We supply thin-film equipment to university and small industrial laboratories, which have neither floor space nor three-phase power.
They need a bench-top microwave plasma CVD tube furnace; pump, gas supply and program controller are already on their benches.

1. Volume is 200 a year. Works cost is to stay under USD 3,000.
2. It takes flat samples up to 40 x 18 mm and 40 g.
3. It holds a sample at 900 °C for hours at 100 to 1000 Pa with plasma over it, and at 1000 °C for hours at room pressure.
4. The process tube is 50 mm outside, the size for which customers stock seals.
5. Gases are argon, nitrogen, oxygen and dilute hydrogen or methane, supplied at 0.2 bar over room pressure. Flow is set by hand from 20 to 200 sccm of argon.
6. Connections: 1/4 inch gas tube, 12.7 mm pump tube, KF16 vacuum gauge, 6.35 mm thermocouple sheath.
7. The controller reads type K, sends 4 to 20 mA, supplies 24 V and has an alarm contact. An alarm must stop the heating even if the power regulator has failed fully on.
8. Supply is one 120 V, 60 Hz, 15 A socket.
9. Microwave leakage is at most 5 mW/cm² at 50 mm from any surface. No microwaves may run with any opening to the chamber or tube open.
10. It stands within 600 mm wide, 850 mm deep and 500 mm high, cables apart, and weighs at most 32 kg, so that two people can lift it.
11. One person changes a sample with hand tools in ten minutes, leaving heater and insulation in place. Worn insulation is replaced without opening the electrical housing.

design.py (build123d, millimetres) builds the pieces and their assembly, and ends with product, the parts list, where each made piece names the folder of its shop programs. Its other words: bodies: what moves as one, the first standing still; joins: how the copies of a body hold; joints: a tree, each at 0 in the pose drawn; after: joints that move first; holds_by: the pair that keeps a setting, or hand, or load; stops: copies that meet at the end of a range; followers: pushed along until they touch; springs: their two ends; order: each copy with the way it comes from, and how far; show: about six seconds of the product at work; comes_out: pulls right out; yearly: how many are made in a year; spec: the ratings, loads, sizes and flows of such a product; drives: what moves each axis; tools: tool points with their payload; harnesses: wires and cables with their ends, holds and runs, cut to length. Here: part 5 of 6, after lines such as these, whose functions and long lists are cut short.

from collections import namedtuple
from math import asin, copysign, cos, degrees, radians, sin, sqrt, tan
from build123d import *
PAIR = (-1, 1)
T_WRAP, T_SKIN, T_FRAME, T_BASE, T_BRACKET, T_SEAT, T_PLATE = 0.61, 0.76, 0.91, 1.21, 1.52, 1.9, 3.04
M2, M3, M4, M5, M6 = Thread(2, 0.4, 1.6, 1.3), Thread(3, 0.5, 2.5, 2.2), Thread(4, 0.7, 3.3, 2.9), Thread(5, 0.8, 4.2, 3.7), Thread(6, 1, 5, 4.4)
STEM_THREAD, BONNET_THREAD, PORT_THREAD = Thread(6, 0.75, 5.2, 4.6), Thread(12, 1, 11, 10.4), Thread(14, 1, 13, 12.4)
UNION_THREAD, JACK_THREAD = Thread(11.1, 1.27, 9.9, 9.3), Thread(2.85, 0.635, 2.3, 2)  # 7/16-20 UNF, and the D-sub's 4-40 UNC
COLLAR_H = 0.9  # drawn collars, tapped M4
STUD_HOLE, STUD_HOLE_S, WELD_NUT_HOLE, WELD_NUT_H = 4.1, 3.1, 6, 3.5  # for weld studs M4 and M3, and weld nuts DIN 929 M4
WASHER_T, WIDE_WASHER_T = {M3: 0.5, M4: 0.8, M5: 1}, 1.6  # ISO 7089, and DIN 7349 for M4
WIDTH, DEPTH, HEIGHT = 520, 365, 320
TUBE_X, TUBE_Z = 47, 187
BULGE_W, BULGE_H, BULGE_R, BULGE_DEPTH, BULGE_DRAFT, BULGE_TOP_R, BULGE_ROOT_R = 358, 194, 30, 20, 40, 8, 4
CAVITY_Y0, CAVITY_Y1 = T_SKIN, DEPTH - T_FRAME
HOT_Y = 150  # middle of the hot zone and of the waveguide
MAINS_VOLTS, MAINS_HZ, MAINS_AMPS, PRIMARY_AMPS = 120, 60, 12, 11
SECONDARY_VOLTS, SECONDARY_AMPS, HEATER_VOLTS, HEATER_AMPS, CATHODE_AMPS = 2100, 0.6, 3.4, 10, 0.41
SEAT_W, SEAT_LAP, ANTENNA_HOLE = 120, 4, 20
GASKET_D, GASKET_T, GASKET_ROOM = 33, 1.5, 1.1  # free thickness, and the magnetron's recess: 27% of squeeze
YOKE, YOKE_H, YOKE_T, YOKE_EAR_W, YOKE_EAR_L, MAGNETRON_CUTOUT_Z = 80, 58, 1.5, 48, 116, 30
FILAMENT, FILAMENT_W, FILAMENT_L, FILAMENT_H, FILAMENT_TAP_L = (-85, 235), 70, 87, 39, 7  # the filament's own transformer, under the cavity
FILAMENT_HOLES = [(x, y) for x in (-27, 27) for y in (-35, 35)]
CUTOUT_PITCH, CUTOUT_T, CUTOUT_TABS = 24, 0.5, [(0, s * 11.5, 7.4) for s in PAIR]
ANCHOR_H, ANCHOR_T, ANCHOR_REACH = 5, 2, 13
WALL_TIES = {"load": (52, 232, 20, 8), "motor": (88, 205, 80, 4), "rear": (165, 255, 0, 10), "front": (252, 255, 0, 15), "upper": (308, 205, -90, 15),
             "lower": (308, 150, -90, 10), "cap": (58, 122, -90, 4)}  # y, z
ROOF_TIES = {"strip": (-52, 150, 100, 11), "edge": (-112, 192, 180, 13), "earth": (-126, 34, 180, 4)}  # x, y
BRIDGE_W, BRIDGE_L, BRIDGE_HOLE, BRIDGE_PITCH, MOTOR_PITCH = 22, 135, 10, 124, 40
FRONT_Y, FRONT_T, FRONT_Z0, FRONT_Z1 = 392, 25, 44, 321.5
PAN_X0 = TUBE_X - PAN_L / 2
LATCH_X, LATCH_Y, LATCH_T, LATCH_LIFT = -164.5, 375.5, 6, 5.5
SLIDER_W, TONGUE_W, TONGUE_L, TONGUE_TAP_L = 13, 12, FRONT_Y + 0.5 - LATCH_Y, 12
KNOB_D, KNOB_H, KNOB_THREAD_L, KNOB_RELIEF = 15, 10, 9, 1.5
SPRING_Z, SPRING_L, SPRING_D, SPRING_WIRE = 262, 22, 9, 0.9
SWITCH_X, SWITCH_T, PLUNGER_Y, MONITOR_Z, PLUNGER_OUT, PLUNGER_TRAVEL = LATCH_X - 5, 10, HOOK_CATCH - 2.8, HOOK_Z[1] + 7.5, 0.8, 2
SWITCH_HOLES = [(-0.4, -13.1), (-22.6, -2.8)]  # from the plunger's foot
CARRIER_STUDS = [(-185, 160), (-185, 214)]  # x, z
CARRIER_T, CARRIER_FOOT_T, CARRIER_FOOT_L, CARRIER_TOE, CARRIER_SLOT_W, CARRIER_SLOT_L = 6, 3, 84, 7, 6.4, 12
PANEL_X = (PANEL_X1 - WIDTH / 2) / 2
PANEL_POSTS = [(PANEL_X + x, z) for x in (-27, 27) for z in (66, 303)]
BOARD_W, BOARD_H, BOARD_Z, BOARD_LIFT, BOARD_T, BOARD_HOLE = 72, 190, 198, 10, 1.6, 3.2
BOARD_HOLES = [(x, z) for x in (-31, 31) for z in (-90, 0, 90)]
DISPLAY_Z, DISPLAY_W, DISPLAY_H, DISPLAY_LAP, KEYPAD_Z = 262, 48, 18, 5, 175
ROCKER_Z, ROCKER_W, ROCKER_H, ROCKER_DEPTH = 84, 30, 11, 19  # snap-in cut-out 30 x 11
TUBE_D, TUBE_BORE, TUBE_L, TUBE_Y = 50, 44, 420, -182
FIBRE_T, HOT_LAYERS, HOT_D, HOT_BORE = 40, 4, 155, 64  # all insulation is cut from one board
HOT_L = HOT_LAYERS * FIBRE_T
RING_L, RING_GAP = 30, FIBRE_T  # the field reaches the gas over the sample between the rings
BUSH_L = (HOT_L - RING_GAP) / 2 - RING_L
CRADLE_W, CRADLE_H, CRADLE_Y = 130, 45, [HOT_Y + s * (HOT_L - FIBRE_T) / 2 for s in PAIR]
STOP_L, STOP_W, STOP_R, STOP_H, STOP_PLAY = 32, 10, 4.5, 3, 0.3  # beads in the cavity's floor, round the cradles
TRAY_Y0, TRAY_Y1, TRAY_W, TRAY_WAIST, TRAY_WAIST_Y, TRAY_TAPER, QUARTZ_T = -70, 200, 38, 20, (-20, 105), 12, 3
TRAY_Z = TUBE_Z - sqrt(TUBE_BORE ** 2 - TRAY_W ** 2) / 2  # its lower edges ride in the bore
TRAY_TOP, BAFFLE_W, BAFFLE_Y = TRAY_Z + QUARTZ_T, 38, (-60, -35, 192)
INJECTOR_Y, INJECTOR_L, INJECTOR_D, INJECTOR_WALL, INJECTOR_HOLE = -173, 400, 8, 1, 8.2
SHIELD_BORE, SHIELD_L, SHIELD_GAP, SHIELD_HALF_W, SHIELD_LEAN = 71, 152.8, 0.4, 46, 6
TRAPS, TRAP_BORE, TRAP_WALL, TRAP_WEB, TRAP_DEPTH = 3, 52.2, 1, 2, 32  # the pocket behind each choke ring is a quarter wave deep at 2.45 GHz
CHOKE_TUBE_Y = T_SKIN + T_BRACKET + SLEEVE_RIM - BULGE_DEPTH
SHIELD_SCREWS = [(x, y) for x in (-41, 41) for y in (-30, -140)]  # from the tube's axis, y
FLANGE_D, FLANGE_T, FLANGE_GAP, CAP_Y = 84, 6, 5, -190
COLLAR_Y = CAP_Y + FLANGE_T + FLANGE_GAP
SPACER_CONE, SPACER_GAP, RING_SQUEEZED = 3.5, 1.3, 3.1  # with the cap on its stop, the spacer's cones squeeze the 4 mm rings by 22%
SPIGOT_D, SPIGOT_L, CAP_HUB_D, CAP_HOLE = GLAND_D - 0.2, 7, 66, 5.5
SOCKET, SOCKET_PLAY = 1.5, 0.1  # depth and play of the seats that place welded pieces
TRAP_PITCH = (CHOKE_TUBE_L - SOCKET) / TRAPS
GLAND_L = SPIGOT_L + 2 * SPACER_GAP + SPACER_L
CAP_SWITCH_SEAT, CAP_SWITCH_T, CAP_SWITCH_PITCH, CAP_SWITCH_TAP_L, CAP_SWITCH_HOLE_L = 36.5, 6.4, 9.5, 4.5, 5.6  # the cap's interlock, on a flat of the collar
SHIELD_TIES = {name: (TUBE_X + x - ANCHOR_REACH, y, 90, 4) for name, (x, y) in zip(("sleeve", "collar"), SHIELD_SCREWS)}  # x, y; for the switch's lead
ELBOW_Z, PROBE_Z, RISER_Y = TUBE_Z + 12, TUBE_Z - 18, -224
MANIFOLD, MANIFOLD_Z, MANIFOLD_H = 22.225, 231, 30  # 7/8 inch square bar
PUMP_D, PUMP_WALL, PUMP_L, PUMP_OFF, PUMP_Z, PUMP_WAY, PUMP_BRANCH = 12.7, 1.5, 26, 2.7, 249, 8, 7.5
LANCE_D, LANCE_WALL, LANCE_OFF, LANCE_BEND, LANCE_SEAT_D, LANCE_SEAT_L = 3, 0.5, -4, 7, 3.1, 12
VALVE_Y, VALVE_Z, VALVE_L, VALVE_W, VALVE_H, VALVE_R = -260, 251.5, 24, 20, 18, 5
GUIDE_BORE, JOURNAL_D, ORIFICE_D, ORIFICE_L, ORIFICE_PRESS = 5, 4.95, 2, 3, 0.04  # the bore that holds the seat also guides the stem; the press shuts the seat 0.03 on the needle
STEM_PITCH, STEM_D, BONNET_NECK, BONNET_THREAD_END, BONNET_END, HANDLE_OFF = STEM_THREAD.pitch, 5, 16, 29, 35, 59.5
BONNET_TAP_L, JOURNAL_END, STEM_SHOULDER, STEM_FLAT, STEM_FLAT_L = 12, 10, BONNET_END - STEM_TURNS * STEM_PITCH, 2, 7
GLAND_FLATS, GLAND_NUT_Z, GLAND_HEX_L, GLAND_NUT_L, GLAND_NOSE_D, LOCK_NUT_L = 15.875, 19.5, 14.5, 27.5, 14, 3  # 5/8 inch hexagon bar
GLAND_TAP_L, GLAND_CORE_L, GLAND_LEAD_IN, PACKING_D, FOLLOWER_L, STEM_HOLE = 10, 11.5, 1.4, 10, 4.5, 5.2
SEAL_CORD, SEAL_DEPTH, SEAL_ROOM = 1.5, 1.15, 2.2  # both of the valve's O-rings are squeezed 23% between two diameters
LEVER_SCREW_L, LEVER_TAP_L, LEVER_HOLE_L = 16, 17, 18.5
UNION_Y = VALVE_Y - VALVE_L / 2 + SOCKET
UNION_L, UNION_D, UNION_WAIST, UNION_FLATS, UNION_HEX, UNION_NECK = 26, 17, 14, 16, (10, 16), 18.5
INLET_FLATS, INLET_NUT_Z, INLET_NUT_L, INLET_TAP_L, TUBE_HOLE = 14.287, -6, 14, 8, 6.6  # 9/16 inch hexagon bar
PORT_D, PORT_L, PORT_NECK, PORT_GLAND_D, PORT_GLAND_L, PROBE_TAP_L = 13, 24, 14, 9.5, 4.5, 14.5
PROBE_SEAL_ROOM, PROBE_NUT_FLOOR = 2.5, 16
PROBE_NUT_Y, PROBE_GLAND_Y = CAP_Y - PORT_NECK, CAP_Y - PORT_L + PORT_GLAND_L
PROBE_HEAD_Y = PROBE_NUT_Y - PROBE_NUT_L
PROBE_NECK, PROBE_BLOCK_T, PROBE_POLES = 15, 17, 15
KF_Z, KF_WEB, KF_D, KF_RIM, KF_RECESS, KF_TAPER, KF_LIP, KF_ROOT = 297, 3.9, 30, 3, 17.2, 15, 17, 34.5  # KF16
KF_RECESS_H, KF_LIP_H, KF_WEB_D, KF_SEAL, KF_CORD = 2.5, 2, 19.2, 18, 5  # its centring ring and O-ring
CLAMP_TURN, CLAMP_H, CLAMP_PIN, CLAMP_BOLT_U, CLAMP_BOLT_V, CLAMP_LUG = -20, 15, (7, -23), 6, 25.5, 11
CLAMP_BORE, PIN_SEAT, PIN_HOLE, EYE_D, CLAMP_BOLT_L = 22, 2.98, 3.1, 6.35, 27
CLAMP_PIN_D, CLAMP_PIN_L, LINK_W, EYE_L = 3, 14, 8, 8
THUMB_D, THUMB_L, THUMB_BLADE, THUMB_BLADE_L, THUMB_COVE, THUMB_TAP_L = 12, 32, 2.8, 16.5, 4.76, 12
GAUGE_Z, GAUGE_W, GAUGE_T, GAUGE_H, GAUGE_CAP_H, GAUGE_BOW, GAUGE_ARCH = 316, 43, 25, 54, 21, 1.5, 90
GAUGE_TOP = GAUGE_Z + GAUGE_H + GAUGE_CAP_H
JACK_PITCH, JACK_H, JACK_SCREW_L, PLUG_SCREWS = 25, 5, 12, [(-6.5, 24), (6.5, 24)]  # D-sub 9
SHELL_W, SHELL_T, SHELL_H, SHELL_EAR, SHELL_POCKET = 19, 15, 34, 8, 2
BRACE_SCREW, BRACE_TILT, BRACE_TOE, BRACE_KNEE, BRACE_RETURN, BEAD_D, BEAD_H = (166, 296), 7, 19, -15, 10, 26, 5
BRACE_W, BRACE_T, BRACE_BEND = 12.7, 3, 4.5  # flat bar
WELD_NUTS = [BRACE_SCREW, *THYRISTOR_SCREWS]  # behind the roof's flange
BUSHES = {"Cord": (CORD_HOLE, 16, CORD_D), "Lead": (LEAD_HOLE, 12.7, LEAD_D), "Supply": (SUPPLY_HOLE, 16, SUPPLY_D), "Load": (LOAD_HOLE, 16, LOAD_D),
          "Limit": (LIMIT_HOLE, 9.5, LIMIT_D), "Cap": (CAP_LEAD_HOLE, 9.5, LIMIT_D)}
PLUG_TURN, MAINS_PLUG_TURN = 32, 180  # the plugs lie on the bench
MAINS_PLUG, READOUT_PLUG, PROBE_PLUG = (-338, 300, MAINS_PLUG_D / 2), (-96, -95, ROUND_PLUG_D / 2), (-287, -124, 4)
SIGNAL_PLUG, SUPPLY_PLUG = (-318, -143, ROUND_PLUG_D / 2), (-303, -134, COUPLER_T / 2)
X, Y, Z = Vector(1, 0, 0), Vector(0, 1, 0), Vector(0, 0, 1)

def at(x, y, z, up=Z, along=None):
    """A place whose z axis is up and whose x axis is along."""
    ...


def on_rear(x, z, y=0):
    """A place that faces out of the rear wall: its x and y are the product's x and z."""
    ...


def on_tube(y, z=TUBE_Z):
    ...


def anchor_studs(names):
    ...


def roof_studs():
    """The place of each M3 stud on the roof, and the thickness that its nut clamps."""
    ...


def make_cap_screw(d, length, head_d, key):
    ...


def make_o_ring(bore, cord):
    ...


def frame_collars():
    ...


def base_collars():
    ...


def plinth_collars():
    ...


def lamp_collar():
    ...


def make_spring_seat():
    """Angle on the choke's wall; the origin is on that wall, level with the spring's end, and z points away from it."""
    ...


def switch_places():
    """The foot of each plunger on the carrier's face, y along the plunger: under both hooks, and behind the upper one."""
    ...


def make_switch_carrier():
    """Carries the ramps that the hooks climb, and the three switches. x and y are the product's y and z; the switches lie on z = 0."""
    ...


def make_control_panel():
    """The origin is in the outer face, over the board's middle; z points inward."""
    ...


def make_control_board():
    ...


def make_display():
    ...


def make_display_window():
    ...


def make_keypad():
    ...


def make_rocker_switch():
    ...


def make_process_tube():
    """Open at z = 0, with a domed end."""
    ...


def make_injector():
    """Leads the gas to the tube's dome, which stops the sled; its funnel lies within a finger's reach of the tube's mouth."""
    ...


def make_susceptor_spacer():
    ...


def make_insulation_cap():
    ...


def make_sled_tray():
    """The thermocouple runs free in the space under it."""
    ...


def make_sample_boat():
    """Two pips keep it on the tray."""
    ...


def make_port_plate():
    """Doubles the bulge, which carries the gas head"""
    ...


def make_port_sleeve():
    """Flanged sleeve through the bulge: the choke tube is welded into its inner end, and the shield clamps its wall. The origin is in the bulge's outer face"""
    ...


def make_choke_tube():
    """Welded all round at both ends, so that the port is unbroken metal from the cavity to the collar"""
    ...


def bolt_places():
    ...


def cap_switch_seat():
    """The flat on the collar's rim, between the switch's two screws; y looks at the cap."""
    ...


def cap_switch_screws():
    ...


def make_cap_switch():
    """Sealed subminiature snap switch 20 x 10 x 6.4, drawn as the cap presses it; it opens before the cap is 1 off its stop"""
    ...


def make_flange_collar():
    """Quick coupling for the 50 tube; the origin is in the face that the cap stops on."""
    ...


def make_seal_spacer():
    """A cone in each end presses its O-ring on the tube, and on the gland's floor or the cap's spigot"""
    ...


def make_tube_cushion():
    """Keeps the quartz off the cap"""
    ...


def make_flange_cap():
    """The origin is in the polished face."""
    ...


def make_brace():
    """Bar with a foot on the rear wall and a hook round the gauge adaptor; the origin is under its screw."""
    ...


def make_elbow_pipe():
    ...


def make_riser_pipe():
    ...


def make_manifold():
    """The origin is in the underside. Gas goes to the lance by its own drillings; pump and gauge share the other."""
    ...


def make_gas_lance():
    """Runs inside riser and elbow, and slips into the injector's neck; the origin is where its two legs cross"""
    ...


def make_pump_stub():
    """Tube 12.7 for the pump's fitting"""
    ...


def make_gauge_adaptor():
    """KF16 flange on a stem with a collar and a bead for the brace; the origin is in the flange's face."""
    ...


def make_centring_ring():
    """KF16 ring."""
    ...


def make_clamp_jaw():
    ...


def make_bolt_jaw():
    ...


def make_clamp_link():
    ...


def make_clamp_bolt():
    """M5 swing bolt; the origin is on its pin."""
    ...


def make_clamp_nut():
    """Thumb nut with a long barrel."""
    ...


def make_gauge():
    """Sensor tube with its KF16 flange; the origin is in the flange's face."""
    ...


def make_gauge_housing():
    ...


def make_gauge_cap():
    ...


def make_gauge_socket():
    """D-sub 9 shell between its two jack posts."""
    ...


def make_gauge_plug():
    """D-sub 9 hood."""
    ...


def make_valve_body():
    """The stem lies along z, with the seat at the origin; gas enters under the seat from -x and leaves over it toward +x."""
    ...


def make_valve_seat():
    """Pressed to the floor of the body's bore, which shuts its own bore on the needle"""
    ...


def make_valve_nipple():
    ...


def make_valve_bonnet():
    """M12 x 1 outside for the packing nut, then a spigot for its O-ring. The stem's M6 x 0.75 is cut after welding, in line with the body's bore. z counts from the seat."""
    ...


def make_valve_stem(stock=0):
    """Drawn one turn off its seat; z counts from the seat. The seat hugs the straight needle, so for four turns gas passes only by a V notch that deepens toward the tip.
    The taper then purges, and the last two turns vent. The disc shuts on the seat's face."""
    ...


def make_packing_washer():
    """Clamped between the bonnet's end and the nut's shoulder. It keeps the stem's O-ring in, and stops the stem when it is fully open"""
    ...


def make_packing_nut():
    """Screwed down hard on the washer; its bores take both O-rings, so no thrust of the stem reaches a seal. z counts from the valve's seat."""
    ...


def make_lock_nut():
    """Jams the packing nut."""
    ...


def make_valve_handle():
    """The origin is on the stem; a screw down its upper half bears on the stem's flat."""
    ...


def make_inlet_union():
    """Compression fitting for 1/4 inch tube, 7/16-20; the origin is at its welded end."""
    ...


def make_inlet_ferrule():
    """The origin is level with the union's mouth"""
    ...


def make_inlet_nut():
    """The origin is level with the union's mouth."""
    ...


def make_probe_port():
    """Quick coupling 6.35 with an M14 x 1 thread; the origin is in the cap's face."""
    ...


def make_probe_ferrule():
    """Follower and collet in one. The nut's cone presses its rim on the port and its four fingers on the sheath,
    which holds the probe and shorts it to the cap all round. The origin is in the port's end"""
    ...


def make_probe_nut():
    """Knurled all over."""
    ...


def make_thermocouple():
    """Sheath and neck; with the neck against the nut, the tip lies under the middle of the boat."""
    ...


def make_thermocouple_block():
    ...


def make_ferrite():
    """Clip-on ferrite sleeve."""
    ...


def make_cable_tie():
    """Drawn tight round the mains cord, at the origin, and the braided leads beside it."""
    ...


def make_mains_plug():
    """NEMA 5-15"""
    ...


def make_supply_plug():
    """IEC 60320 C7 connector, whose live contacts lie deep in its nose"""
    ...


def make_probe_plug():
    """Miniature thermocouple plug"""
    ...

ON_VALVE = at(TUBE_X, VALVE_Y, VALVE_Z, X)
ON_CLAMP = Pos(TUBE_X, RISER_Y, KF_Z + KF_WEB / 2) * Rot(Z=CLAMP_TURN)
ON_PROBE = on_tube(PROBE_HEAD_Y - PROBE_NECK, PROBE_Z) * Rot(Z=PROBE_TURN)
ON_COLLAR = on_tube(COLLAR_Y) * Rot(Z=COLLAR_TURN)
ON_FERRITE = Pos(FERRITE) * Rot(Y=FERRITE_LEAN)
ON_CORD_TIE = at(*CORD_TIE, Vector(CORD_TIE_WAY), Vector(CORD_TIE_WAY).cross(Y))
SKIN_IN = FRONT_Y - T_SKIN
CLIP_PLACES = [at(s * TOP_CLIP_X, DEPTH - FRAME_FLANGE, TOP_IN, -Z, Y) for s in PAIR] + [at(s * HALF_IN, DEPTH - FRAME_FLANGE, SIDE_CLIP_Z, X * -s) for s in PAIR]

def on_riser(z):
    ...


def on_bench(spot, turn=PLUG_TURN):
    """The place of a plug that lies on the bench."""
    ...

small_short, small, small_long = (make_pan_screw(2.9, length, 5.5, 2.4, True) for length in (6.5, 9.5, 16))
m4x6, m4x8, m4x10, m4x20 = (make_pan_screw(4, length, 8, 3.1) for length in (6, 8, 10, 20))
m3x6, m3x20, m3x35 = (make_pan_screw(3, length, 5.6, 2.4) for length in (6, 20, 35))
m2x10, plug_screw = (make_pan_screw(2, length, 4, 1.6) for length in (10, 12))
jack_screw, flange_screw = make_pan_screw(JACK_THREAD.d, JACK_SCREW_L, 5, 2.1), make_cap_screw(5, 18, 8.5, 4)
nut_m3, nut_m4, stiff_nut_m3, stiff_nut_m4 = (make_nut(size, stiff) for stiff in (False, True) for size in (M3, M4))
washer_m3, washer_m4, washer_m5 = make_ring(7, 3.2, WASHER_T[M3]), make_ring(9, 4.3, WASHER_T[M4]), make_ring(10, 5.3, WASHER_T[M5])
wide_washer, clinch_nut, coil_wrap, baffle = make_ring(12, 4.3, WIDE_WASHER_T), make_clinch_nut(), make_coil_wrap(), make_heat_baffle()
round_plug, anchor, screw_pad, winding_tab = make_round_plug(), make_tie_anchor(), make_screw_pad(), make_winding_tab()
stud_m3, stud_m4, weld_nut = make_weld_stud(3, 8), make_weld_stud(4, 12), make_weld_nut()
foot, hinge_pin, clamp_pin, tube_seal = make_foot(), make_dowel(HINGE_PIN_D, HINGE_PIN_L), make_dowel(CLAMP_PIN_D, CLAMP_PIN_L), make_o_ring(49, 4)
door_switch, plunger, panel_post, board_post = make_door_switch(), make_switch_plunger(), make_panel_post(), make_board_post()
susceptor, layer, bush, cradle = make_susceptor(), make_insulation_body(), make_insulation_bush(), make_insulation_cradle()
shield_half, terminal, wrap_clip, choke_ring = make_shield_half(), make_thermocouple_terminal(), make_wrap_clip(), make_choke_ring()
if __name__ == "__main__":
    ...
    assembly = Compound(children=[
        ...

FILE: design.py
        at(PAN_X0, LATCH_Y, SPRING_Z + SPRING_L, -X, -Y) * make_spring_seat(),  # Spring seat-1
        at(SWITCH_X, CAVITY_Y1, TUBE_Z, X) * make_switch_carrier(),  # Switch carrier-1
        *[on_rear(x, z, DEPTH) * stud_m4 for x, z in CARRIER_STUDS],  # Carrier stud
        *[on_rear(x, z, CAVITY_Y1 - CARRIER_FOOT_T) * wide_washer for x, z in CARRIER_STUDS],  # Carrier washer
        *[on_rear(x, z, CAVITY_Y1 - CARRIER_FOOT_T - WIDE_WASHER_T) * stiff_nut_m4 for x, z in CARRIER_STUDS],  # Carrier nut
        switch_places()[0] * door_switch,  # Secondary switch-1
        switch_places()[0] * plunger,  # Secondary plunger-1
        switch_places()[1] * door_switch,  # Primary switch-1
        switch_places()[1] * plunger,  # Primary plunger-1
        switch_places()[2] * door_switch,  # Monitor switch-1
        switch_places()[2] * plunger,  # Monitor plunger-1
        *[place * Pos(u, v, SWITCH_T) * small_long for place in switch_places() for u, v in SWITCH_HOLES],  # Switch screw

        on_rear(PANEL_X, BOARD_Z, FRONT_Y) * make_control_panel(),  # Control panel-1
        *[at(x, DEPTH, z, Y) * panel_post for x, z in PANEL_POSTS],  # Panel post
        *[on_rear(x, z, CAVITY_Y1) * m4x8 for x, z in PANEL_POSTS],  # Panel screw
        *[on_rear(PANEL_X + u, BOARD_Z + v, SKIN_IN) * board_post for u, v in BOARD_HOLES],  # Board post
        on_rear(PANEL_X, BOARD_Z, SKIN_IN - BOARD_LIFT) * make_control_board(),  # Control board-1
        *[on_rear(PANEL_X + u, BOARD_Z + v, SKIN_IN - BOARD_LIFT - BOARD_T) * m3x6 for u, v in BOARD_HOLES],  # Board screw
        at(PANEL_X, SKIN_IN - BOARD_LIFT, DISPLAY_Z, Y) * make_display(),  # Display-1
        on_rear(PANEL_X, DISPLAY_Z, SKIN_IN) * make_display_window(),  # Display window-1
        at(PANEL_X, FRONT_Y, KEYPAD_Z, Y, -X) * make_keypad(),  # Keypad-1
        at(PANEL_X, FRONT_Y, ROCKER_Z, Y) * make_rocker_switch(),  # Mains switch-1

        at(TUBE_X, T_SKIN - BULGE_DEPTH, TUBE_Z, Y) * make_port_plate(),  # Port plate-1
        on_tube(-BULGE_DEPTH) * make_port_sleeve(),  # Port sleeve-1
        on_tube(CHOKE_TUBE_Y) * make_choke_tube(),  # Choke tube-1
        *[on_tube(CHOKE_TUBE_Y - k * TRAP_PITCH) * choke_ring for k in range(TRAPS)],  # Choke ring
        *[on_tube(y + FIBRE_T / 2) * cradle for y in CRADLE_Y],  # Insulation cradle
        *[on_tube(HOT_Y - HOT_L / 2 + (k + 1) * FIBRE_T) * layer for k in range(HOT_LAYERS)],  # Insulation body
        *[on_tube(HOT_Y + BUSH_L / 2 + s * (HOT_L - BUSH_L) / 2) * bush for s in PAIR],  # Insulation bush
        at(TUBE_X, HOT_Y + HOT_L / 2, TUBE_Z, Y) * make_insulation_cap(),  # Insulation cap-1
        *[on_tube(HOT_Y + RING_L / 2 + s * (RING_L + RING_GAP) / 2) * susceptor for s in PAIR],  # Susceptor
        on_tube(HOT_Y + RING_GAP / 2) * make_susceptor_spacer(),  # Susceptor spacer-1
        at(TUBE_X, TUBE_Y, TUBE_Z, Y) * make_process_tube(),  # Process tube-1
        Pos(TUBE_X, HOT_Y, TRAY_Z) * make_sled_tray(),  # Sled tray-1
        *[on_tube(y + QUARTZ_T / 2) * baffle for y in BAFFLE_Y],  # Heat baffle
        at(TUBE_X, INJECTOR_Y, ELBOW_Z, Y) * make_injector(),  # Injector-1
        Pos(TUBE_X, HOT_Y, TRAY_TOP) * make_sample_boat(),  # Sample boat-1
        *[Pos(TUBE_X, COLLAR_Y + FLANGE_T, TUBE_Z) * Rot(Y=turn) * shield_half for turn in (0, 180)],  # Shield half
        *[Pos(TUBE_X + x, y, TUBE_Z + SHIELD_GAP / 2 + T_SKIN) * m3x20 for x, y in SHIELD_SCREWS],  # Shield screw
        *[at(TUBE_X + x, y, TUBE_Z - SHIELD_GAP / 2 - T_SKIN, -Z, Y) * nut_m3 for x, y in SHIELD_SCREWS],  # Shield nut
        *[place * Pos(0, 0, ANCHOR_T) * nut_m3 for place in anchor_studs(SHIELD_TIES)],  # Anchor nut
        ON_COLLAR * make_flange_collar(),  # Flange collar-1
        ON_COLLAR * cap_switch_seat() * make_cap_switch(),  # Cap switch-1
        *[ON_COLLAR * place * Pos(0, 0, CAP_SWITCH_T) * m2x10 for place in cap_switch_screws()],  # Cap switch screw
        *[on_tube(COLLAR_Y + y) * tube_seal for y in (GLAND_L - RING_SQUEEZED / 2, SPIGOT_L + RING_SQUEEZED / 2)],  # Tube seal
        on_tube(COLLAR_Y + GLAND_L - SPACER_GAP) * make_seal_spacer(),  # Seal spacer-1
        on_tube(TUBE_Y) * make_tube_cushion(),  # Tube cushion-1
        on_tube(CAP_Y) * make_flange_cap(),  # Flange cap-1
        *[on_tube(CAP_Y - k * WASHER_T[M5]) * Pos(u, v) * washer_m5 for k in (0, 1) for u, v in bolt_places()],  # Flange washer
        *[on_tube(CAP_Y - 2 * WASHER_T[M5]) * Pos(u, v) * flange_screw for u, v in bolt_places()],  # Flange screw
        Pos(BRACE_SCREW[0], 0, BRACE_SCREW[1]) * Rot(Y=-BRACE_TILT) * make_brace(),  # Brace-1
        on_rear(*BRACE_SCREW, -BRACE_T) * m4x10,  # Brace screw-1

        at(TUBE_X, RISER_Y, ELBOW_Z, Y, -X) * make_elbow_pipe(),  # Elbow pipe-1
        on_riser(ELBOW_Z) * make_riser_pipe(),  # Riser pipe-1
        on_riser(MANIFOLD_Z) * make_manifold(),  # Manifold-1
        on_riser(ELBOW_Z) * Pos(0, LANCE_OFF) * make_gas_lance(),  # Gas lance-1
        at(TUBE_X - MANIFOLD / 2 + SOCKET, RISER_Y + PUMP_OFF, PUMP_Z, -X) * make_pump_stub(),  # Pump stub-1
        on_tube(RISER_Y - MANIFOLD / 2 + SOCKET, VALVE_Z) * make_valve_nipple(),  # Valve nipple-1
        ON_VALVE * make_valve_body(),  # Valve body-1
        ON_VALVE * Pos(0, 0, -ORIFICE_L) * make_valve_seat(),  # Valve seat-1
        ON_VALVE * make_valve_bonnet(),  # Valve bonnet-1
        ON_VALVE * make_valve_stem(),  # Valve stem-1
        ON_VALVE * Pos(0, 0, BONNET_END - SEAL_ROOM / 2) * make_o_ring(7.5, SEAL_CORD),  # Bonnet seal-1
        ON_VALVE * Pos(0, 0, BONNET_END) * make_packing_washer(),  # Packing washer-1
        ON_VALVE * Pos(0, 0, BONNET_END + FOLLOWER_L + SEAL_ROOM / 2) * make_o_ring(STEM_D, SEAL_CORD),  # Stem seal-1
        ON_VALVE * Pos(0, 0, GLAND_NUT_Z - LOCK_NUT_L) * make_lock_nut(),  # Lock nut-1
        ON_VALVE * make_packing_nut(),  # Packing nut-1
        Pos(TUBE_X + HANDLE_OFF, VALVE_Y, VALVE_Z) * make_valve_handle(),  # Valve handle-1
        Pos(TUBE_X + HANDLE_OFF, VALVE_Y, VALVE_Z + STEM_FLAT + LEVER_SCREW_L) * make_cap_screw(M6.d, LEVER_SCREW_L, 10, 5),  # Valve handle screw-1
        on_tube(UNION_Y, VALVE_Z) * make_inlet_union(),  # Inlet union-1
        on_tube(UNION_Y - UNION_L, VALVE_Z) * make_inlet_ferrule(),  # Inlet ferrule-1
        on_tube(UNION_Y - UNION_L, VALVE_Z) * make_inlet_nut(),  # Inlet nut-1
        on_tube(CAP_Y, PROBE_Z) * make_probe_port(),  # Probe port-1
        on_tube(PROBE_GLAND_Y - PROBE_SEAL_ROOM / 2, PROBE_Z) * make_o_ring(6, 2),  # Probe seal-1
        on_tube(CAP_Y - PORT_L, PROBE_Z) * make_probe_ferrule(),  # Probe ferrule-1
        on_tube(PROBE_NUT_Y, PROBE_Z) * make_probe_nut(),  # Probe nut-1
        on_tube(PROBE_HEAD_Y, PROBE_Z) * make_thermocouple(),  # Thermocouple-1
        ON_PROBE * make_thermocouple_block(),  # Thermocouple block-1
        ON_PROBE * Pos(0, -PROBE_POLES / 2, PROBE_BLOCK_T) * terminal,  # Plus terminal-1
        ON_PROBE * Pos(0, PROBE_POLES / 2, PROBE_BLOCK_T) * terminal,  # Minus terminal-1
        on_riser(KF_Z) * make_gauge_adaptor(),  # Gauge adaptor-1
        ON_CLAMP * make_centring_ring(),  # Centring ring-1
        ON_CLAMP * make_o_ring(KF_SEAL, KF_CORD),  # Gauge seal-1
        ON_CLAMP * make_clamp_jaw(),  # Clamp jaw-1
        ON_CLAMP * Rot(Y=180) * make_bolt_jaw(),  # Bolt jaw-1
        ON_CLAMP * Pos(0, CLAMP_PIN[1], -T_SEAT / 2) * make_clamp_link(),  # Clamp link-1
        *[ON_CLAMP * Pos(s * CLAMP_PIN[0], CLAMP_PIN[1], -CLAMP_PIN_L / 2) * clamp_pin for s in PAIR],  # Clamp pin
        ON_CLAMP * Pos(-CLAMP_BOLT_U, CLAMP_BOLT_V, -CLAMP_PIN_L / 2) * clamp_pin,  # Clamp pin-3
        ON_CLAMP * at(-CLAMP_BOLT_U, CLAMP_BOLT_V, 0, X) * make_clamp_bolt(),  # Clamp bolt-1
        ON_CLAMP * at(CLAMP_LUG, CLAMP_BOLT_V, 0, X) * make_clamp_nut(),  # Clamp nut-1
        on_riser(KF_Z + KF_WEB) * make_gauge(),  # Gauge-1
        on_riser(GAUGE_Z) * make_gauge_housing(),  # Gauge housing-1
        on_riser(GAUGE_Z) * make_gauge_cap(),  # Gauge cap-1
        on_riser(GAUGE_TOP) * make_gauge_socket(),  # Gauge socket-1
        on_riser(GAUGE_TOP + JACK_H) * make_gauge_plug(),  # Gauge plug-1
        *[on_riser(GAUGE_TOP + JACK_H) * at(x, SHELL_POCKET - SHELL_T / 2, z, -Y) * plug_screw for x, z in PLUG_SCREWS],  # Plug screw
        *[on_riser(GAUGE_TOP + JACK_H + SHELL_EAR) * Pos(s * JACK_PITCH / 2, 0) * jack_screw for s in PAIR],  # Jack screw

        ON_FERRITE * make_ferrite(),  # Ferrite-1
        ON_CORD_TIE * make_cable_tie(),  # Cable tie-1
        on_bench(READOUT_PLUG, PLUG_TURN + 180) * round_plug,  # Readout plug-1
        on_bench(MAINS_PLUG, MAINS_PLUG_TURN) * make_mains_plug(),  # Mains plug-1
        on_bench(SIGNAL_PLUG) * round_plug,  # Signal plug-1
        on_bench(SUPPLY_PLUG) * make_supply_plug(),  # Supply plug-1
        on_bench(PROBE_PLUG) * make_probe_plug(),  # Probe plug-1
    ])


# ---------------------------------------------------------------- product

STAINLESS, STAINLESS_316, GALVANISED, FIBRE = "stainless steel 304", "stainless steel 316", "galvanised steel DX51D", "ceramic fibre board"
UP, DOWN, REAR, FRONT, LEFT, RIGHT = [0, 0, 1], [0, 0, -1], [0, -1, 0], [0, 1, 0], [-1, 0, 0], [1, 0, 0]


def made(material, finish, *names, **more):
    return {name: {"folder": name.lower().replace(" ", "_"), "material": material, "finish": finish, **more} for name in names}


def bought(what, *names, **more):
    return {name: {"bought": what, **more} for name in names}


def thread(male, d, pitch, start, end):
    """start and end: points, or heights on the piece's z axis."""
    point = lambda p: list(p) if hasattr(p, "__iter__") else [0, 0, p]
    return {"male": male, "d": d, "pitch": pitch, "from": point(start), "to": point(end)}


def male(size, start, end):
    return thread(True, size.d, size.pitch, start, end)


def female(size, start, end):
    return thread(False, size.d, size.pitch, start, end)


def copies(name, count, first=1):
    return [f"{name}-{k}" for k in range(first, first + count)]


def put(names, way=None, travel=30, **more):
    return {"put": [names] if isinstance(names, str) else names, **({"from": list(way), "travel": travel} if way else {}), **more}


def point(place, x=0, y=0, z=0):
    return [round(v, 3) for v in (place * Pos(x, y, z)).position]


def way(place, x=0, y=0, z=0):
    return [round(v, 5) for v in (place * Pos(x, y, z)).position - place.position]


def tapped(places, t=T_FRAME):
    return [female(M4, point(place), point(place, z=t + COLLAR_H)) for place in places]


GAUGE = "Pirani and capacitance vacuum gauge, KF16, 24 V 2.5 W"
PROBE = "type K thermocouple to 1250 C, insulated junction, Ni-Cr-Si sheath 6.35 x 375, with ceramic terminal block"
MODULE = "thyristor power controller 120 V 25 A, 4 to 20 mA input, with touch guard"
SMALL_FAN = "axial fan with outer-rotor motor, 60 x 60 x 25, 24 V 2.4 W"
MOTOR = "shaded-pole fan motor 120 V 22 W, 2900 rpm, with leads"
MAGNETRON = "magnetron 2.45 GHz, 950 W output, air cooled"
D_SUB = "D-sub 9 plug with hood"
OVEN_LAMP = "oven lamp 125 V 20 W on a base with tabs"
SWITCHES = {"Secondary": "normally open", "Primary": "normally open", "Monitor": "normally closed"}
CLINCHED = {"Hinge nut": ("Hinge pillar-1", 4), "Transformer nut": ("Base-1", 4), "Fan bracket nut": ("Fan bracket-1", 2)}  # sheet, count

pieces = {
    **made(STAINLESS, "stainless steel", "Wrap", "Wrap clip", "Rear panel", "Cavity shell", "Cavity roof", "Waveguide", "Waveguide lid", "Port plate", "Port sleeve", "Choke tube",
           "Choke ring", "Air guide floor", "Hinge pillar", "Lower lug", "Upper lug", "Door frame", "Choke pan", "Door skin", "Door post", "Door handle", "Latch stud", "Latch spring", "Spring seat",
           "Control panel", "Panel post", "Board post", "Screw pad", "Fan bracket", "Shield half", "Brace", "Flange collar", "Seal spacer",
           "Elbow pipe", "Riser pipe", "Manifold", "Gas lance", "Pump stub", "Gauge adaptor", "Centring ring", "Clamp jaw", "Bolt jaw", "Clamp link", "Probe ferrule"),
    **made(STAINLESS, "polished stainless steel", "Flange cap"),
    **made(STAINLESS, "stainless steel", "Latch knob", threads=[male(M3, -KNOB_RELIEF, -KNOB_THREAD_L)]),
    **made(STAINLESS, "stainless steel", "Clamp nut", threads=[female(M5, 0, THUMB_TAP_L)]),
    **made(STAINLESS, "stainless steel", "Clamp bolt", threads=[male(M5, 10, CLAMP_BOLT_L)]),
    **made(STAINLESS, "stainless steel", "Probe port", threads=[male(PORT_THREAD, PORT_NECK, PORT_L)]),
    **made(STAINLESS, "stainless steel", "Probe nut", threads=[female(PORT_THREAD, 0, PROBE_TAP_L)]),
    **made(STAINLESS_316, "stainless steel", "Valve body", "Valve nipple", "Packing washer", "Valve handle", "Inlet ferrule"),
    **made(STAINLESS_316, "stainless steel", "Valve bonnet", threads=[male(BONNET_THREAD, BONNET_NECK, BONNET_THREAD_END), female(STEM_THREAD, BONNET_END, BONNET_END - BONNET_TAP_L)]),
    **made(STAINLESS_316, "stainless steel", "Valve stem", threads=[male(STEM_THREAD, JOURNAL_END, STEM_SHOULDER)]),
    **made(STAINLESS_316, "stainless steel", "Packing nut", threads=[female(BONNET_THREAD, GLAND_NUT_Z, GLAND_NUT_Z + GLAND_TAP_L)]),
    **made(STAINLESS_316, "stainless steel", "Lock nut", threads=[female(BONNET_THREAD, 0, LOCK_NUT_L)]),
    **made(STAINLESS_316, "stainless steel", "Inlet union", threads=[male(UNION_THREAD, UNION_NECK, UNION_L)]),
    **made(STAINLESS_316, "stainless steel", "Inlet nut", threads=[female(UNION_THREAD, INLET_NUT_Z, INLET_NUT_Z + INLET_TAP_L)]),
    **made(STAINLESS, "stainless steel", "Air guide", threads=tapped([lamp_collar()])),
    **made(STAINLESS, "stainless steel", "Front frame", threads=tapped(frame_collars())),
    **made(GALVANISED, "zinc steel", "Base", threads=tapped(base_collars(), T_BASE)),
    **made(GALVANISED, "zinc steel", "Plinth", threads=tapped(plinth_collars())),
    **made(GALVANISED, "zinc steel", "Plinth tab", "Capacitor strap", "Motor bracket"),
    **made("alloy steel 42CrMo4", "zinc steel", "Hinge bracket"),
    **made("steel DC01", "grey paint", "Transformer foot"),
    **made("electrical steel M400-50A", "electrical steel", "Core", "Core yoke", "Core shunt"),
    **made("insulation winding", "#d9c98f plastic", "Core liner"),
    **made("G10 laminate", "#c9c27a plastic", "Tab board"),
    **made("copper winding", "copper", "Primary winding", "Secondary winding"),
    **made("aramid paper", "#d9c98f plastic", "Coil wrap"),
    **made("mica sheet", "#b9ad94 plastic", "Waveguide cover"),
    **made("aluminium 6063-T6", "aluminium", "Heat sink"),
    **made("ABS V0", "white plastic", "Fan shroud", "Fan duct", "Duct nozzle", "Switch carrier"),
    **made("PA12", "white plastic", "Impeller"),
    **made("PA12", "light grey plastic", "Cord hood"),
    **made("ABS V0", "black plastic", "Choke cover"),
    **made("acetal (POM)", "black plastic", "Latch slider", threads=[female(M3, *[(x, 0, LATCH_T / 2) for x in (TONGUE_L, TONGUE_L - TONGUE_TAP_L)])]),
    **made("soda-lime glass", "clear", "Door window"),
    **made("foam", "black foam", "Window tape"),
    **made("acrylic", "clear", "Display window"),
    **made("polyester film", "clear", "Screen film"),
    **made("FR4", "green plastic", "Control board", "Filter board"),
    **made("quartz glass", "clear", "Process tube", "Injector", "Sled tray", "Heat baffle"),
    **made("ceramic SiC", "dark grey ceramic", "Susceptor"),
    **made("ceramic Al2O3", "white ceramic", "Sample boat"),
    **made(FIBRE, "white ceramic", "Insulation body", "Insulation bush", "Insulation cap", "Insulation cradle", "Susceptor spacer"),
    **made("PTFE", "white plastic", "Tube cushion"),
    **made("PCTFE", "white plastic", "Valve seat"),

    **bought("TAPPING 4.2x9.5", "Wrap screw", "Hood screw", "Shroud screw", "Duct screw"),
    **bought("TAPPING 4.2x13", "Motor bracket screw"),
    **bought("TAPPING 2.9x6.5", "Cover screw"),
    **bought("TAPPING 2.9x9.5", "Filter screw", "Nozzle screw"),
    **bought("TAPPING 2.9x16", "Switch screw"),
    **bought("ISO7045 M2x10", "Cap switch screw"),
    **bought("ISO7045 M3x6", "Motor screw", "Door screw", "Latch screw", "Board screw", "Cutout screw"),
    **bought("ISO7045 M4x6", "Base screw", "Frame screw", "Plinth screw", "Tab screw", "Corner screw", "Strap screw", "Diode screw", "Lamp screw", "Fan bracket screw",
             "Filament screw"),
    **bought("ISO7045 M4x8", "Transformer screw", "Magnetron screw", "Hinge screw", "Door handle screw", "Panel screw"),
    **bought("ISO7045 M4x10", "Brace screw"),
    **bought("ISO7045 M4x20", "Thyristor screw"),
    **bought("ISO7045 M3x20", "Shield screw"),
    **bought("ISO7045 M3x35", "Fan screw"),
    **bought("ISO4762 M5x18", "Flange screw", finish="stainless steel"),
    **bought("ISO4762 M6x16", "Valve handle screw", finish="stainless steel"),
    **bought("ISO4032 M3", "Roof nut", "Wall nut", "Shield nut", "Anchor nut"),
    **bought("ISO4032 M4", "Earth nut"),
    **bought("ISO10511 M3", "Fan nut", "Guide nut"),
    **bought("ISO10511 M4", "Carrier nut"),
    **bought("CLINCH M4", "Transformer nut"),
    **bought("CLINCH M4", "Hinge nut", "Fan bracket nut", material="stainless steel 420", finish="stainless steel"),  # the hardened kind, for stainless sheet
    **bought("ISO7089 M3", "Latch washer"),
    **bought("heavy washer DIN 7349 for M4, 12 x 1.6", "Carrier washer", "Sink washer", material="steel", finish="zinc steel", grams=1.2),
    **bought("toothed lock washer DIN 6798 for M4", "Earth washer", "Transformer washer", "Magnetron washer", "Diode washer", material=STAINLESS, finish="stainless steel", grams=0.2),
    **bought("ISO7089 M5", "Flange washer"),
    **bought("NYLON M5", "Thrust washer"),
    **bought("ISO2338 5x14", "Hinge pin"),
    **bought("ISO2338 3x14", "Clamp pin"),
    **bought("FOOT 20x5", "Foot"),
    **bought("ORING 49x4", "Tube seal", material="silicone", finish="red rubber"),
    **bought("ORING 18x5", "Gauge seal", material="rubber FKM"),
    **bought("ORING 6x2", "Probe seal", material="rubber FKM"),
    **bought("ORING 7.5x1.5", "Bonnet seal", material="rubber FKM"),
    **bought("ORING 5x1.5", "Stem seal", material="rubber FKM"),
    **bought("weld stud M3 x 8", "Roof stud", "Wall stud", "Guide stud", material=STAINLESS, finish="stainless steel", grams=0.9, threads=[male(M3, 0, 8)]),
    **bought("weld stud M4 x 12", "Earth stud", "Carrier stud", material=STAINLESS, finish="stainless steel", grams=1.8, threads=[male(M4, 0, 12)]),
    **bought("hexagon weld nut DIN 929 M4", "Weld nut", "Magnetron nut", material=STAINLESS, finish="stainless steel", grams=1.5, threads=[female(M4, 0, WELD_NUT_H)]),

    **{f"{name} bush": {"bought": f"snap-in strain relief bush for {bore} mm cable, panel hole {hole}", "material": "PA6", "grams": 2,
                        "finish": "grey plastic" if name == "Cord" else "black plastic"} for name, (_, hole, bore) in BUSHES.items()},
    **bought(MAGNETRON, "Magnetron bushing", material="PBT-GF30", finish="white plastic", grams=15),
    **bought(MAGNETRON, "Magnetron", material="steel", finish="zinc steel", grams=885,
             threads=[thread(False, 3, 0.5, *[(x - YOKE / 2, s * CUTOUT_PITCH / 2, MAGNETRON_CUTOUT_Z) for x in (0, YOKE_T)]) for s in PAIR]),
    **bought(f"knitted brass mesh RF gasket {GASKET_D} x {ANTENNA_HOLE} x {GASKET_T}", "RF gasket", material="brass", finish="brass", grams=2),
    **bought(OVEN_LAMP, "Lamp holder", material="ceramic steatite", finish="white ceramic", grams=12),
    **bought(OVEN_LAMP, "Lamp bulb", material="glass", finish="clear", grams=5),
    **bought("thermal cut-out 135 C, 250 V 16 A", "Magnetron cutout", material="bakelite", finish="black plastic", grams=6),
    **bought("thermal cut-out 110 C, 250 V 16 A", "Cavity cutout", material="bakelite", finish="black plastic", grams=6),
    **bought("winding protector 150 C, 250 V 16 A, with tabs", "Winding protector", material="PBT-GF30", finish="black plastic", grams=4),
    **bought(f"potted filament transformer {MAINS_VOLTS} V to {HEATER_VOLTS} V {HEATER_AMPS} A, insulated for 10 kV, with thermal fuse and leads", "Filament transformer",
             material="PBT-GF30", finish="black plastic", grams=740, threads=[female(M4, (x, y, 0), (x, y, FILAMENT_TAP_L)) for x, y in FILAMENT_HOLES]),
    **bought("high-voltage capacitor 1 uF 2100 V with bleed resistor", "Capacitor", material="aluminium", finish="aluminium", grams=170),
    **bought("high-voltage diode 12 kV 0.5 A with ring lug", "Diode", material="bakelite", finish="black plastic", grams=6),
    **bought("steatite terminal strip, 6 ways, 300 V 20 A", "Terminal strip", material="ceramic steatite", finish="white ceramic", grams=58),
    **bought("eyelet quick-connect tab 6.3 x 0.8", "Winding tab", material="brass", finish="tin", grams=0.9),
    **bought("screw-down cable tie anchor, heat stabilised", "Tie anchor", material="PA6", finish="black plastic", grams=0.6),
    **bought("silicone edge trim for 1.5 sheet", "Edge trim", material="silicone", finish="black rubber", grams=3.5),
    **bought(MOTOR, "Fan motor", material="steel", finish="zinc steel", grams=420, threads=[thread(False, 3, 0.5, (0, s * MOTOR_PITCH / 2, 0), (0, s * MOTOR_PITCH / 2, -8)) for s in PAIR]),
    **bought(MOTOR, "Fan shaft", material="steel", finish="steel", grams=5),
    **bought("spring clip (compression ring) for an 8 mm hub", "Hub ring", material="spring steel", finish="blackened steel", grams=0.6),
    **bought(SMALL_FAN, "Outer fan", material="PBT-GF30", finish="black plastic", grams=50),
    **bought(SMALL_FAN, "Outer fan rotor", material="PBT-GF30", finish="black plastic", grams=25),
    **bought("wire finger guard for a 60 mm fan", "Fan guard", material="steel", finish="blackened steel", grams=8),
    **bought(MODULE, "Thyristor module", material="PBT-GF30", finish="#3c3d3a plastic", grams=210),
    **bought(MODULE, "Thyristor cover", material="PC", finish="#5d5e58 plastic", grams=20),
    **bought("plug-in terminal block, 2 ways, pitch 5.08", "Signal block", material="PA6", finish="white plastic", grams=4),
    **{f"{name} {part}": {"bought": f"{name.lower()} interlock microswitch, {contact}, 250 V 16 A", "material": "PBT-GF30", "finish": finish, "grams": grams}
       for name, contact in SWITCHES.items() for part, finish, grams in (("switch", "black plastic", 7), ("plunger", "red plastic", 0.15))},
    **bought("sealed subminiature interlock microswitch, normally open, gold contacts, 125 C, with leads", "Cap switch", material="PBT-GF30", finish="black plastic", grams=2),
    **bought("four-digit LED display 50 x 19", "Display", material="PC", finish="black plastic", grams=9),
    **bought("self-adhesive membrane keypad, 14 keys, with 8-way tail", "Keypad", material="PET", finish="dark grey plastic", grams=9),
    **bought("snap-in rocker switch 30 x 11, 125 V 20 A", "Mains switch", material="PA6", finish="black plastic", grams=8),
    **bought(GAUGE, "Gauge", material=STAINLESS, finish="stainless steel", grams=40),
    **bought(GAUGE, "Gauge housing", material="PC", finish="#cfcfcb plastic", grams=60),
    **bought(GAUGE, "Gauge cap", material="PC", finish="#3f4670 plastic", grams=15),
    **bought(GAUGE, "Gauge socket", material="steel", finish="chrome", grams=5,
             threads=[female(JACK_THREAD, (s * JACK_PITCH / 2, 0, JACK_H), (s * JACK_PITCH / 2, 0, 0)) for s in PAIR]),
    **bought(D_SUB, "Gauge plug", material="ABS", finish="#d3d9e0 plastic", grams=17),
    **bought(D_SUB, "Plug screw", material="steel", finish="nickel", grams=0.4),
    **bought("D-sub jack screw 4-40 UNC x 12", "Jack screw", material="steel", finish="nickel", grams=0.8, threads=[male(JACK_THREAD, 0, -JACK_SCREW_L)]),
    **bought("clip-on ferrite for 3.2 mm cable", "Ferrite", material="PA6", finish="black plastic", grams=14),
    **bought("cable tie 2.5 x 100", "Cable tie", material="PA6", finish="white plastic", grams=0.2),
    **bought("mains plug NEMA 5-15", "Mains plug", material="PVC", finish="grey plastic", grams=25),
    **bought("round cable plug, 6 pins", "Signal plug", material="PA6", finish="black plastic", grams=9),
    **bought("round cable plug, 4 pins", "Readout plug", material="PA6", finish="black plastic", grams=9),
    **bought("appliance connector IEC 60320 C7", "Supply plug", material="PVC", finish="black plastic", grams=9),
    **bought("miniature type K thermocouple plug", "Probe plug", material="PA6", finish="yellow plastic", grams=4),
    **bought(PROBE, "Thermocouple", material="nichrome", finish="stainless steel", grams=92),
    **bought(PROBE, "Thermocouple block", material="ceramic steatite", finish="white ceramic", grams=28),
    **bought(PROBE, "Plus terminal", "Minus terminal", material="brass", finish="nickel", grams=3),
}

WALL_STUDS, ROOF_STUDS = copies("Wall stud", len(WALL_TIES)) + copies("Guide stud", 2), copies("Roof stud", len(roof_studs())) + copies("Earth stud", 2)
BAFFLES = copies("Heat baffle", len(BAFFLE_Y))

# Sheet to sheet: spot and seam welds; studs, nuts and posts: projection and stud welds; pillar, lugs, port, core and gas head: TIG
# The door frame is laser welded through the choke pan's floor, and the choke rings, on a mandrel, all round through the tube's wall; the sled is fused in the flame
# The screws of motor, door, latch, hinges and both handles go in with medium threadlocker, which is listed as no join
# The module lies on heat paste, and the valve's thread and O-rings in PFPE grease, which are not drawn
joins = [
    *[[a, b, "weld"] for a, others in {
        "Cavity shell-1": ["Cavity roof-1", "Rear panel-1", "Front frame-1", "Waveguide-1", "Waveguide lid-1", *WALL_STUDS],
        "Air guide-1": ["Air guide floor-1"],
        "Cavity roof-1": ["Rear panel-1", "Front frame-1", *ROOF_STUDS, *copies("Weld nut", len(WELD_NUTS))],
        "Waveguide lid-1": ["Waveguide-1", *copies("Magnetron nut", 4)],
        "Wrap-1": copies("Wrap clip", len(CLIP_PLACES)),
        "Rear panel-1": ["Port plate-1", *copies("Screw pad", 3)],
        "Port plate-1": ["Port sleeve-1"],
        "Choke tube-1": ["Port sleeve-1", "Flange collar-1", *copies("Choke ring", TRAPS)],
        "Sled tray-1": BAFFLES,
        "Injector-1": BAFFLES,
        "Front frame-1": copies("Carrier stud", 2),
        "Hinge pillar-1": ["Front frame-1", "Cavity shell-1"],
        "Core yoke-1": ["Core-1", "Transformer foot-1"],  # seams across the outer legs only, the middle leg just butts
        "Choke pan-1": ["Door frame-1", "Spring seat-1", "Lower lug-1", "Upper lug-1", *copies("Latch stud", 2)],
        "Door skin-1": copies("Door post", 4),
        "Control panel-1": [*copies("Panel post", 4), *copies("Board post", 6)],
        "Flange cap-1": ["Elbow pipe-1", "Probe port-1"],
        "Riser pipe-1": ["Elbow pipe-1"],
        "Manifold-1": ["Riser pipe-1", "Gauge adaptor-1", "Pump stub-1", "Valve nipple-1"],
        "Valve body-1": ["Valve nipple-1", "Valve bonnet-1", "Inlet union-1"],
    }.items() for b in others],
    *[[a, b, "glue"] for a, others in {
        "Plinth-1": copies("Foot", 4),
        "Core-1": ["Core liner-1", *copies("Coil wrap", 2, 3)],
        "Secondary winding-1": copies("Coil wrap", 2, 3),
        "Core shunt-1": ["Coil wrap-2", "Coil wrap-4"],
        "Core shunt-2": ["Coil wrap-1", "Coil wrap-3"],
        "Window tape-1": ["Door skin-1", "Door window-1"],
        "Primary winding-1": [*copies("Coil wrap", 2), "Tab board-1", "Winding protector-1"],
        "Cavity roof-1": ["Edge trim-1"],
        "Choke pan-1": ["Choke cover-1"],
        "Door frame-1": ["Screen film-1"],
        "Control panel-1": ["Display window-1", "Keypad-1"],
        "Insulation body-1": ["Insulation body-2", "Insulation bush-1", "Insulation cradle-1"],
        "Insulation body-3": ["Insulation body-2", "Insulation body-4"],
        "Insulation body-4": ["Insulation cap-1", "Insulation bush-2", "Insulation cradle-2"],
        "Thermocouple-1": ["Thermocouple block-1"],
    }.items() for b in others],
    *[[nut, sheet, "press"] for name, (sheet, count) in CLINCHED.items() for nut in copies(name, count)],
    ["Hinge pin-1", "Lower lug-1", "press"], ["Hinge pin-2", "Upper lug-1", "press"],
    ["Clamp pin-1", "Bolt jaw-1", "press"], ["Clamp pin-2", "Clamp jaw-1", "press"], ["Clamp pin-3", "Bolt jaw-1", "press"],
    ["Valve seat-1", "Valve body-1", "press"], ["Gas lance-1", "Manifold-1", "braze"], ["Fan shaft-1", "Impeller-1", "press"], ["Hub ring-1", "Impeller-1", "clamp"],
    *[[seal, "Process tube-1", "press"] for seal in copies("Tube seal", 2)],  # the squeezed O-rings hold the tube by friction
    ["Display-1", "Control board-1", "solder"],
    *[[tab, *join] for tab in copies("Winding tab", 2) for join in (("Tab board-1", "crimp"), ("Primary winding-1", "solder"))],
    *[[f"{name} bush-1", "Rear panel-1", "snap"] for name in BUSHES],
    ["Mains switch-1", "Control panel-1", "snap"], ["Signal block-1", "Thyristor module-1", "snap"],
    ["Capacitor strap-1", "Capacitor-1", "clamp"],
    *[[cradle, "Cavity shell-1", "rests"] for cradle in copies("Insulation cradle", 2)],
    ["Sample boat-1", "Sled tray-1", "rests"], ["Sled tray-1", "Process tube-1", "rests"],
]

CLAMP_OUT, CLAMP_SWING, UNBOLTED = way(ON_CLAMP, x=1), 184, {"clamp nut": 1440, "clamp bolt": 100}

order = [
    # Welded body
    put("Cavity shell-1"), put(WALL_STUDS, RIGHT),
    {"group": "waveguide", "steps": [put("Waveguide-1"), put("Waveguide lid-1", UP), put(copies("Magnetron nut", 4), DOWN)]}, put("@waveguide", LEFT),
    {"group": "roof", "steps": [put("Cavity roof-1"), put(ROOF_STUDS, DOWN), put(copies("Weld nut", len(WELD_NUTS)), FRONT)]}, put("@roof", UP),
    {"group": "rear wall", "steps": [
        put("Rear panel-1"), put("Port plate-1", FRONT), put("Port sleeve-1", FRONT, 60), put(copies("Screw pad", 3), FRONT),
        {"group": "port", "steps": [put("Choke tube-1"), *[put(ring, FRONT, 125) for ring in copies("Choke ring", TRAPS)[::-1]], put("Flange collar-1", REAR)]}, put("@port", REAR, 40)]},
    put("@rear wall", REAR),
    put("Front frame-1", FRONT), put(copies("Carrier stud", 2), FRONT),
    {"group": "pillar", "steps": [put("Hinge pillar-1"), put(copies("Hinge nut", 2), UP), put(copies("Hinge nut", 2, 3), DOWN)]}, put("@pillar", path=[[0, -15, 0], [45, 0, 0]]),
    put("Waveguide cover-1", RIGHT), put(copies("Cover screw", 2), RIGHT),
    # Base and plinth
    {"group": "base", "steps": [put("Base-1"), put(copies("Transformer nut", 4), DOWN)]}, put("@base", DOWN, 50), put("Base screw-1", REAR), put(copies("Frame screw", 3), DOWN),
    {"group": "plinth", "steps": [put("Plinth-1"), put(copies("Foot", 4), DOWN), put("Plinth tab-1", REAR), put("Tab screw-1", REAR)]},
    put("@plinth", DOWN), put(copies("Plinth screw", 4), UP),
    # Control panel
    {"group": "control panel", "steps": [
        put("Control panel-1"), put(copies("Board post", 6), REAR), put(copies("Panel post", 4), REAR), put("Display window-1", REAR), put("Keypad-1", FRONT), put("Mains switch-1", FRONT),
        {"group": "control board", "steps": [put("Control board-1"), put("Display-1", FRONT)]}, put("@control board", REAR), put(copies("Board screw", 6), REAR)]},
    put("@control panel", FRONT), put(copies("Panel screw", 4), REAR),
    # Hot zone
    {"group": "hot zone", "steps": [
        put("Insulation body-1"), *[put(name, FRONT) for name in copies("Insulation body", HOT_LAYERS - 1, 2)], put("Insulation bush-1", REAR, 40),
        put("Susceptor-1", FRONT, 130), put("Susceptor spacer-1", FRONT, 100), put("Susceptor-2", FRONT, 80),
        put("Insulation bush-2", FRONT, 40), put("Insulation cap-1", FRONT), put(copies("Insulation cradle", 2), DOWN)]},
    put("@hot zone", path=[[0, 0, STOP_H + 2], [0, 340, 0]]),
    # Door and its switches
    {"group": "door", "steps": [
        put("Choke pan-1"), put("Door frame-1", REAR), put("Lower lug-1", DOWN), put("Upper lug-1", UP), put([*copies("Latch stud", 2), "Spring seat-1"], LEFT),
        put("Hinge pin-1", DOWN), put("Hinge pin-2", UP), put("Thrust washer-1", DOWN), put("Hinge bracket-1", DOWN), put("Hinge bracket-2", UP),
        {"group": "latch", "steps": [put("Latch slider-1"), put("Latch spring-1", UP)]}, put("@latch", LEFT),
        put(copies("Latch washer", 2), LEFT), put(copies("Latch screw", 2), LEFT),
        {"group": "door skin", "steps": [put("Door skin-1"), put(copies("Door post", 4), REAR), put("Window tape-1", REAR), put("Door window-1", REAR)]},
        put("@door skin", FRONT, 60), put("Choke cover-1", REAR, 70), put(copies("Door screw", 4), REAR), put("Door handle-1", FRONT), put(copies("Door handle screw", 2), REAR),
        put("Latch knob-1", FRONT), put("Screen film-1", REAR)]},
    put("@door", FRONT, 60), put(copies("Hinge screw", 2), DOWN, 70), put(copies("Hinge screw", 2, 3), UP),
    {"group": "switches", "steps": [put("Switch carrier-1"), *[put([f"{name} switch-1", f"{name} plunger-1"], RIGHT) for name in SWITCHES], put(copies("Switch screw", 6), RIGHT)]},
    put("@switches", path=[[-35, 0, 0], [0, -15, 0], [-90, 0, 0]]), put(copies("Carrier washer", 2), REAR), put(copies("Carrier nut", 2), REAR),
    # Shield, cap switch and what holds its lead
    put("Shield half-1", UP, 50), put("Shield half-2", DOWN, 50), put(copies("Shield screw", 4), UP), put(copies("Shield nut", 4), DOWN),
    put(copies("Tie anchor", len(SHIELD_TIES), len(WALL_TIES) + len(ROOF_TIES) + 1), DOWN), put(copies("Anchor nut", len(SHIELD_TIES)), DOWN),
    *[put(names, way(ON_COLLAR, y=1)) for names in ("Cap switch-1", copies("Cap switch screw", 2))],
    put(copies("Tie anchor", len(WALL_TIES)), LEFT), put(copies("Wall nut", len(WALL_TIES)), LEFT), put("Edge trim-1", LEFT), put("Cap bush-1", REAR),
    # Microwave supply and cooling
    {"group": "outer fan", "steps": [
        put("Fan bracket-1"), put(copies("Fan bracket nut", 2), REAR), put(["Outer fan-1", "Outer fan rotor-1"], LEFT), put("Fan guard-1", LEFT),
        put(copies("Fan screw", 4), LEFT, 45), put(copies("Fan nut", 4), RIGHT)]},
    put("@outer fan", REAR), put(copies("Fan bracket screw", 2), FRONT),
    put("Filament transformer-1", path=[[-120, 0, 0], [0, 0, 18], [-110, 0, 0]]), put(copies("Filament screw", 4), DOWN, 70),
    put("Diode-1", UP), put("Diode washer-1", UP), put("Diode screw-1", UP),
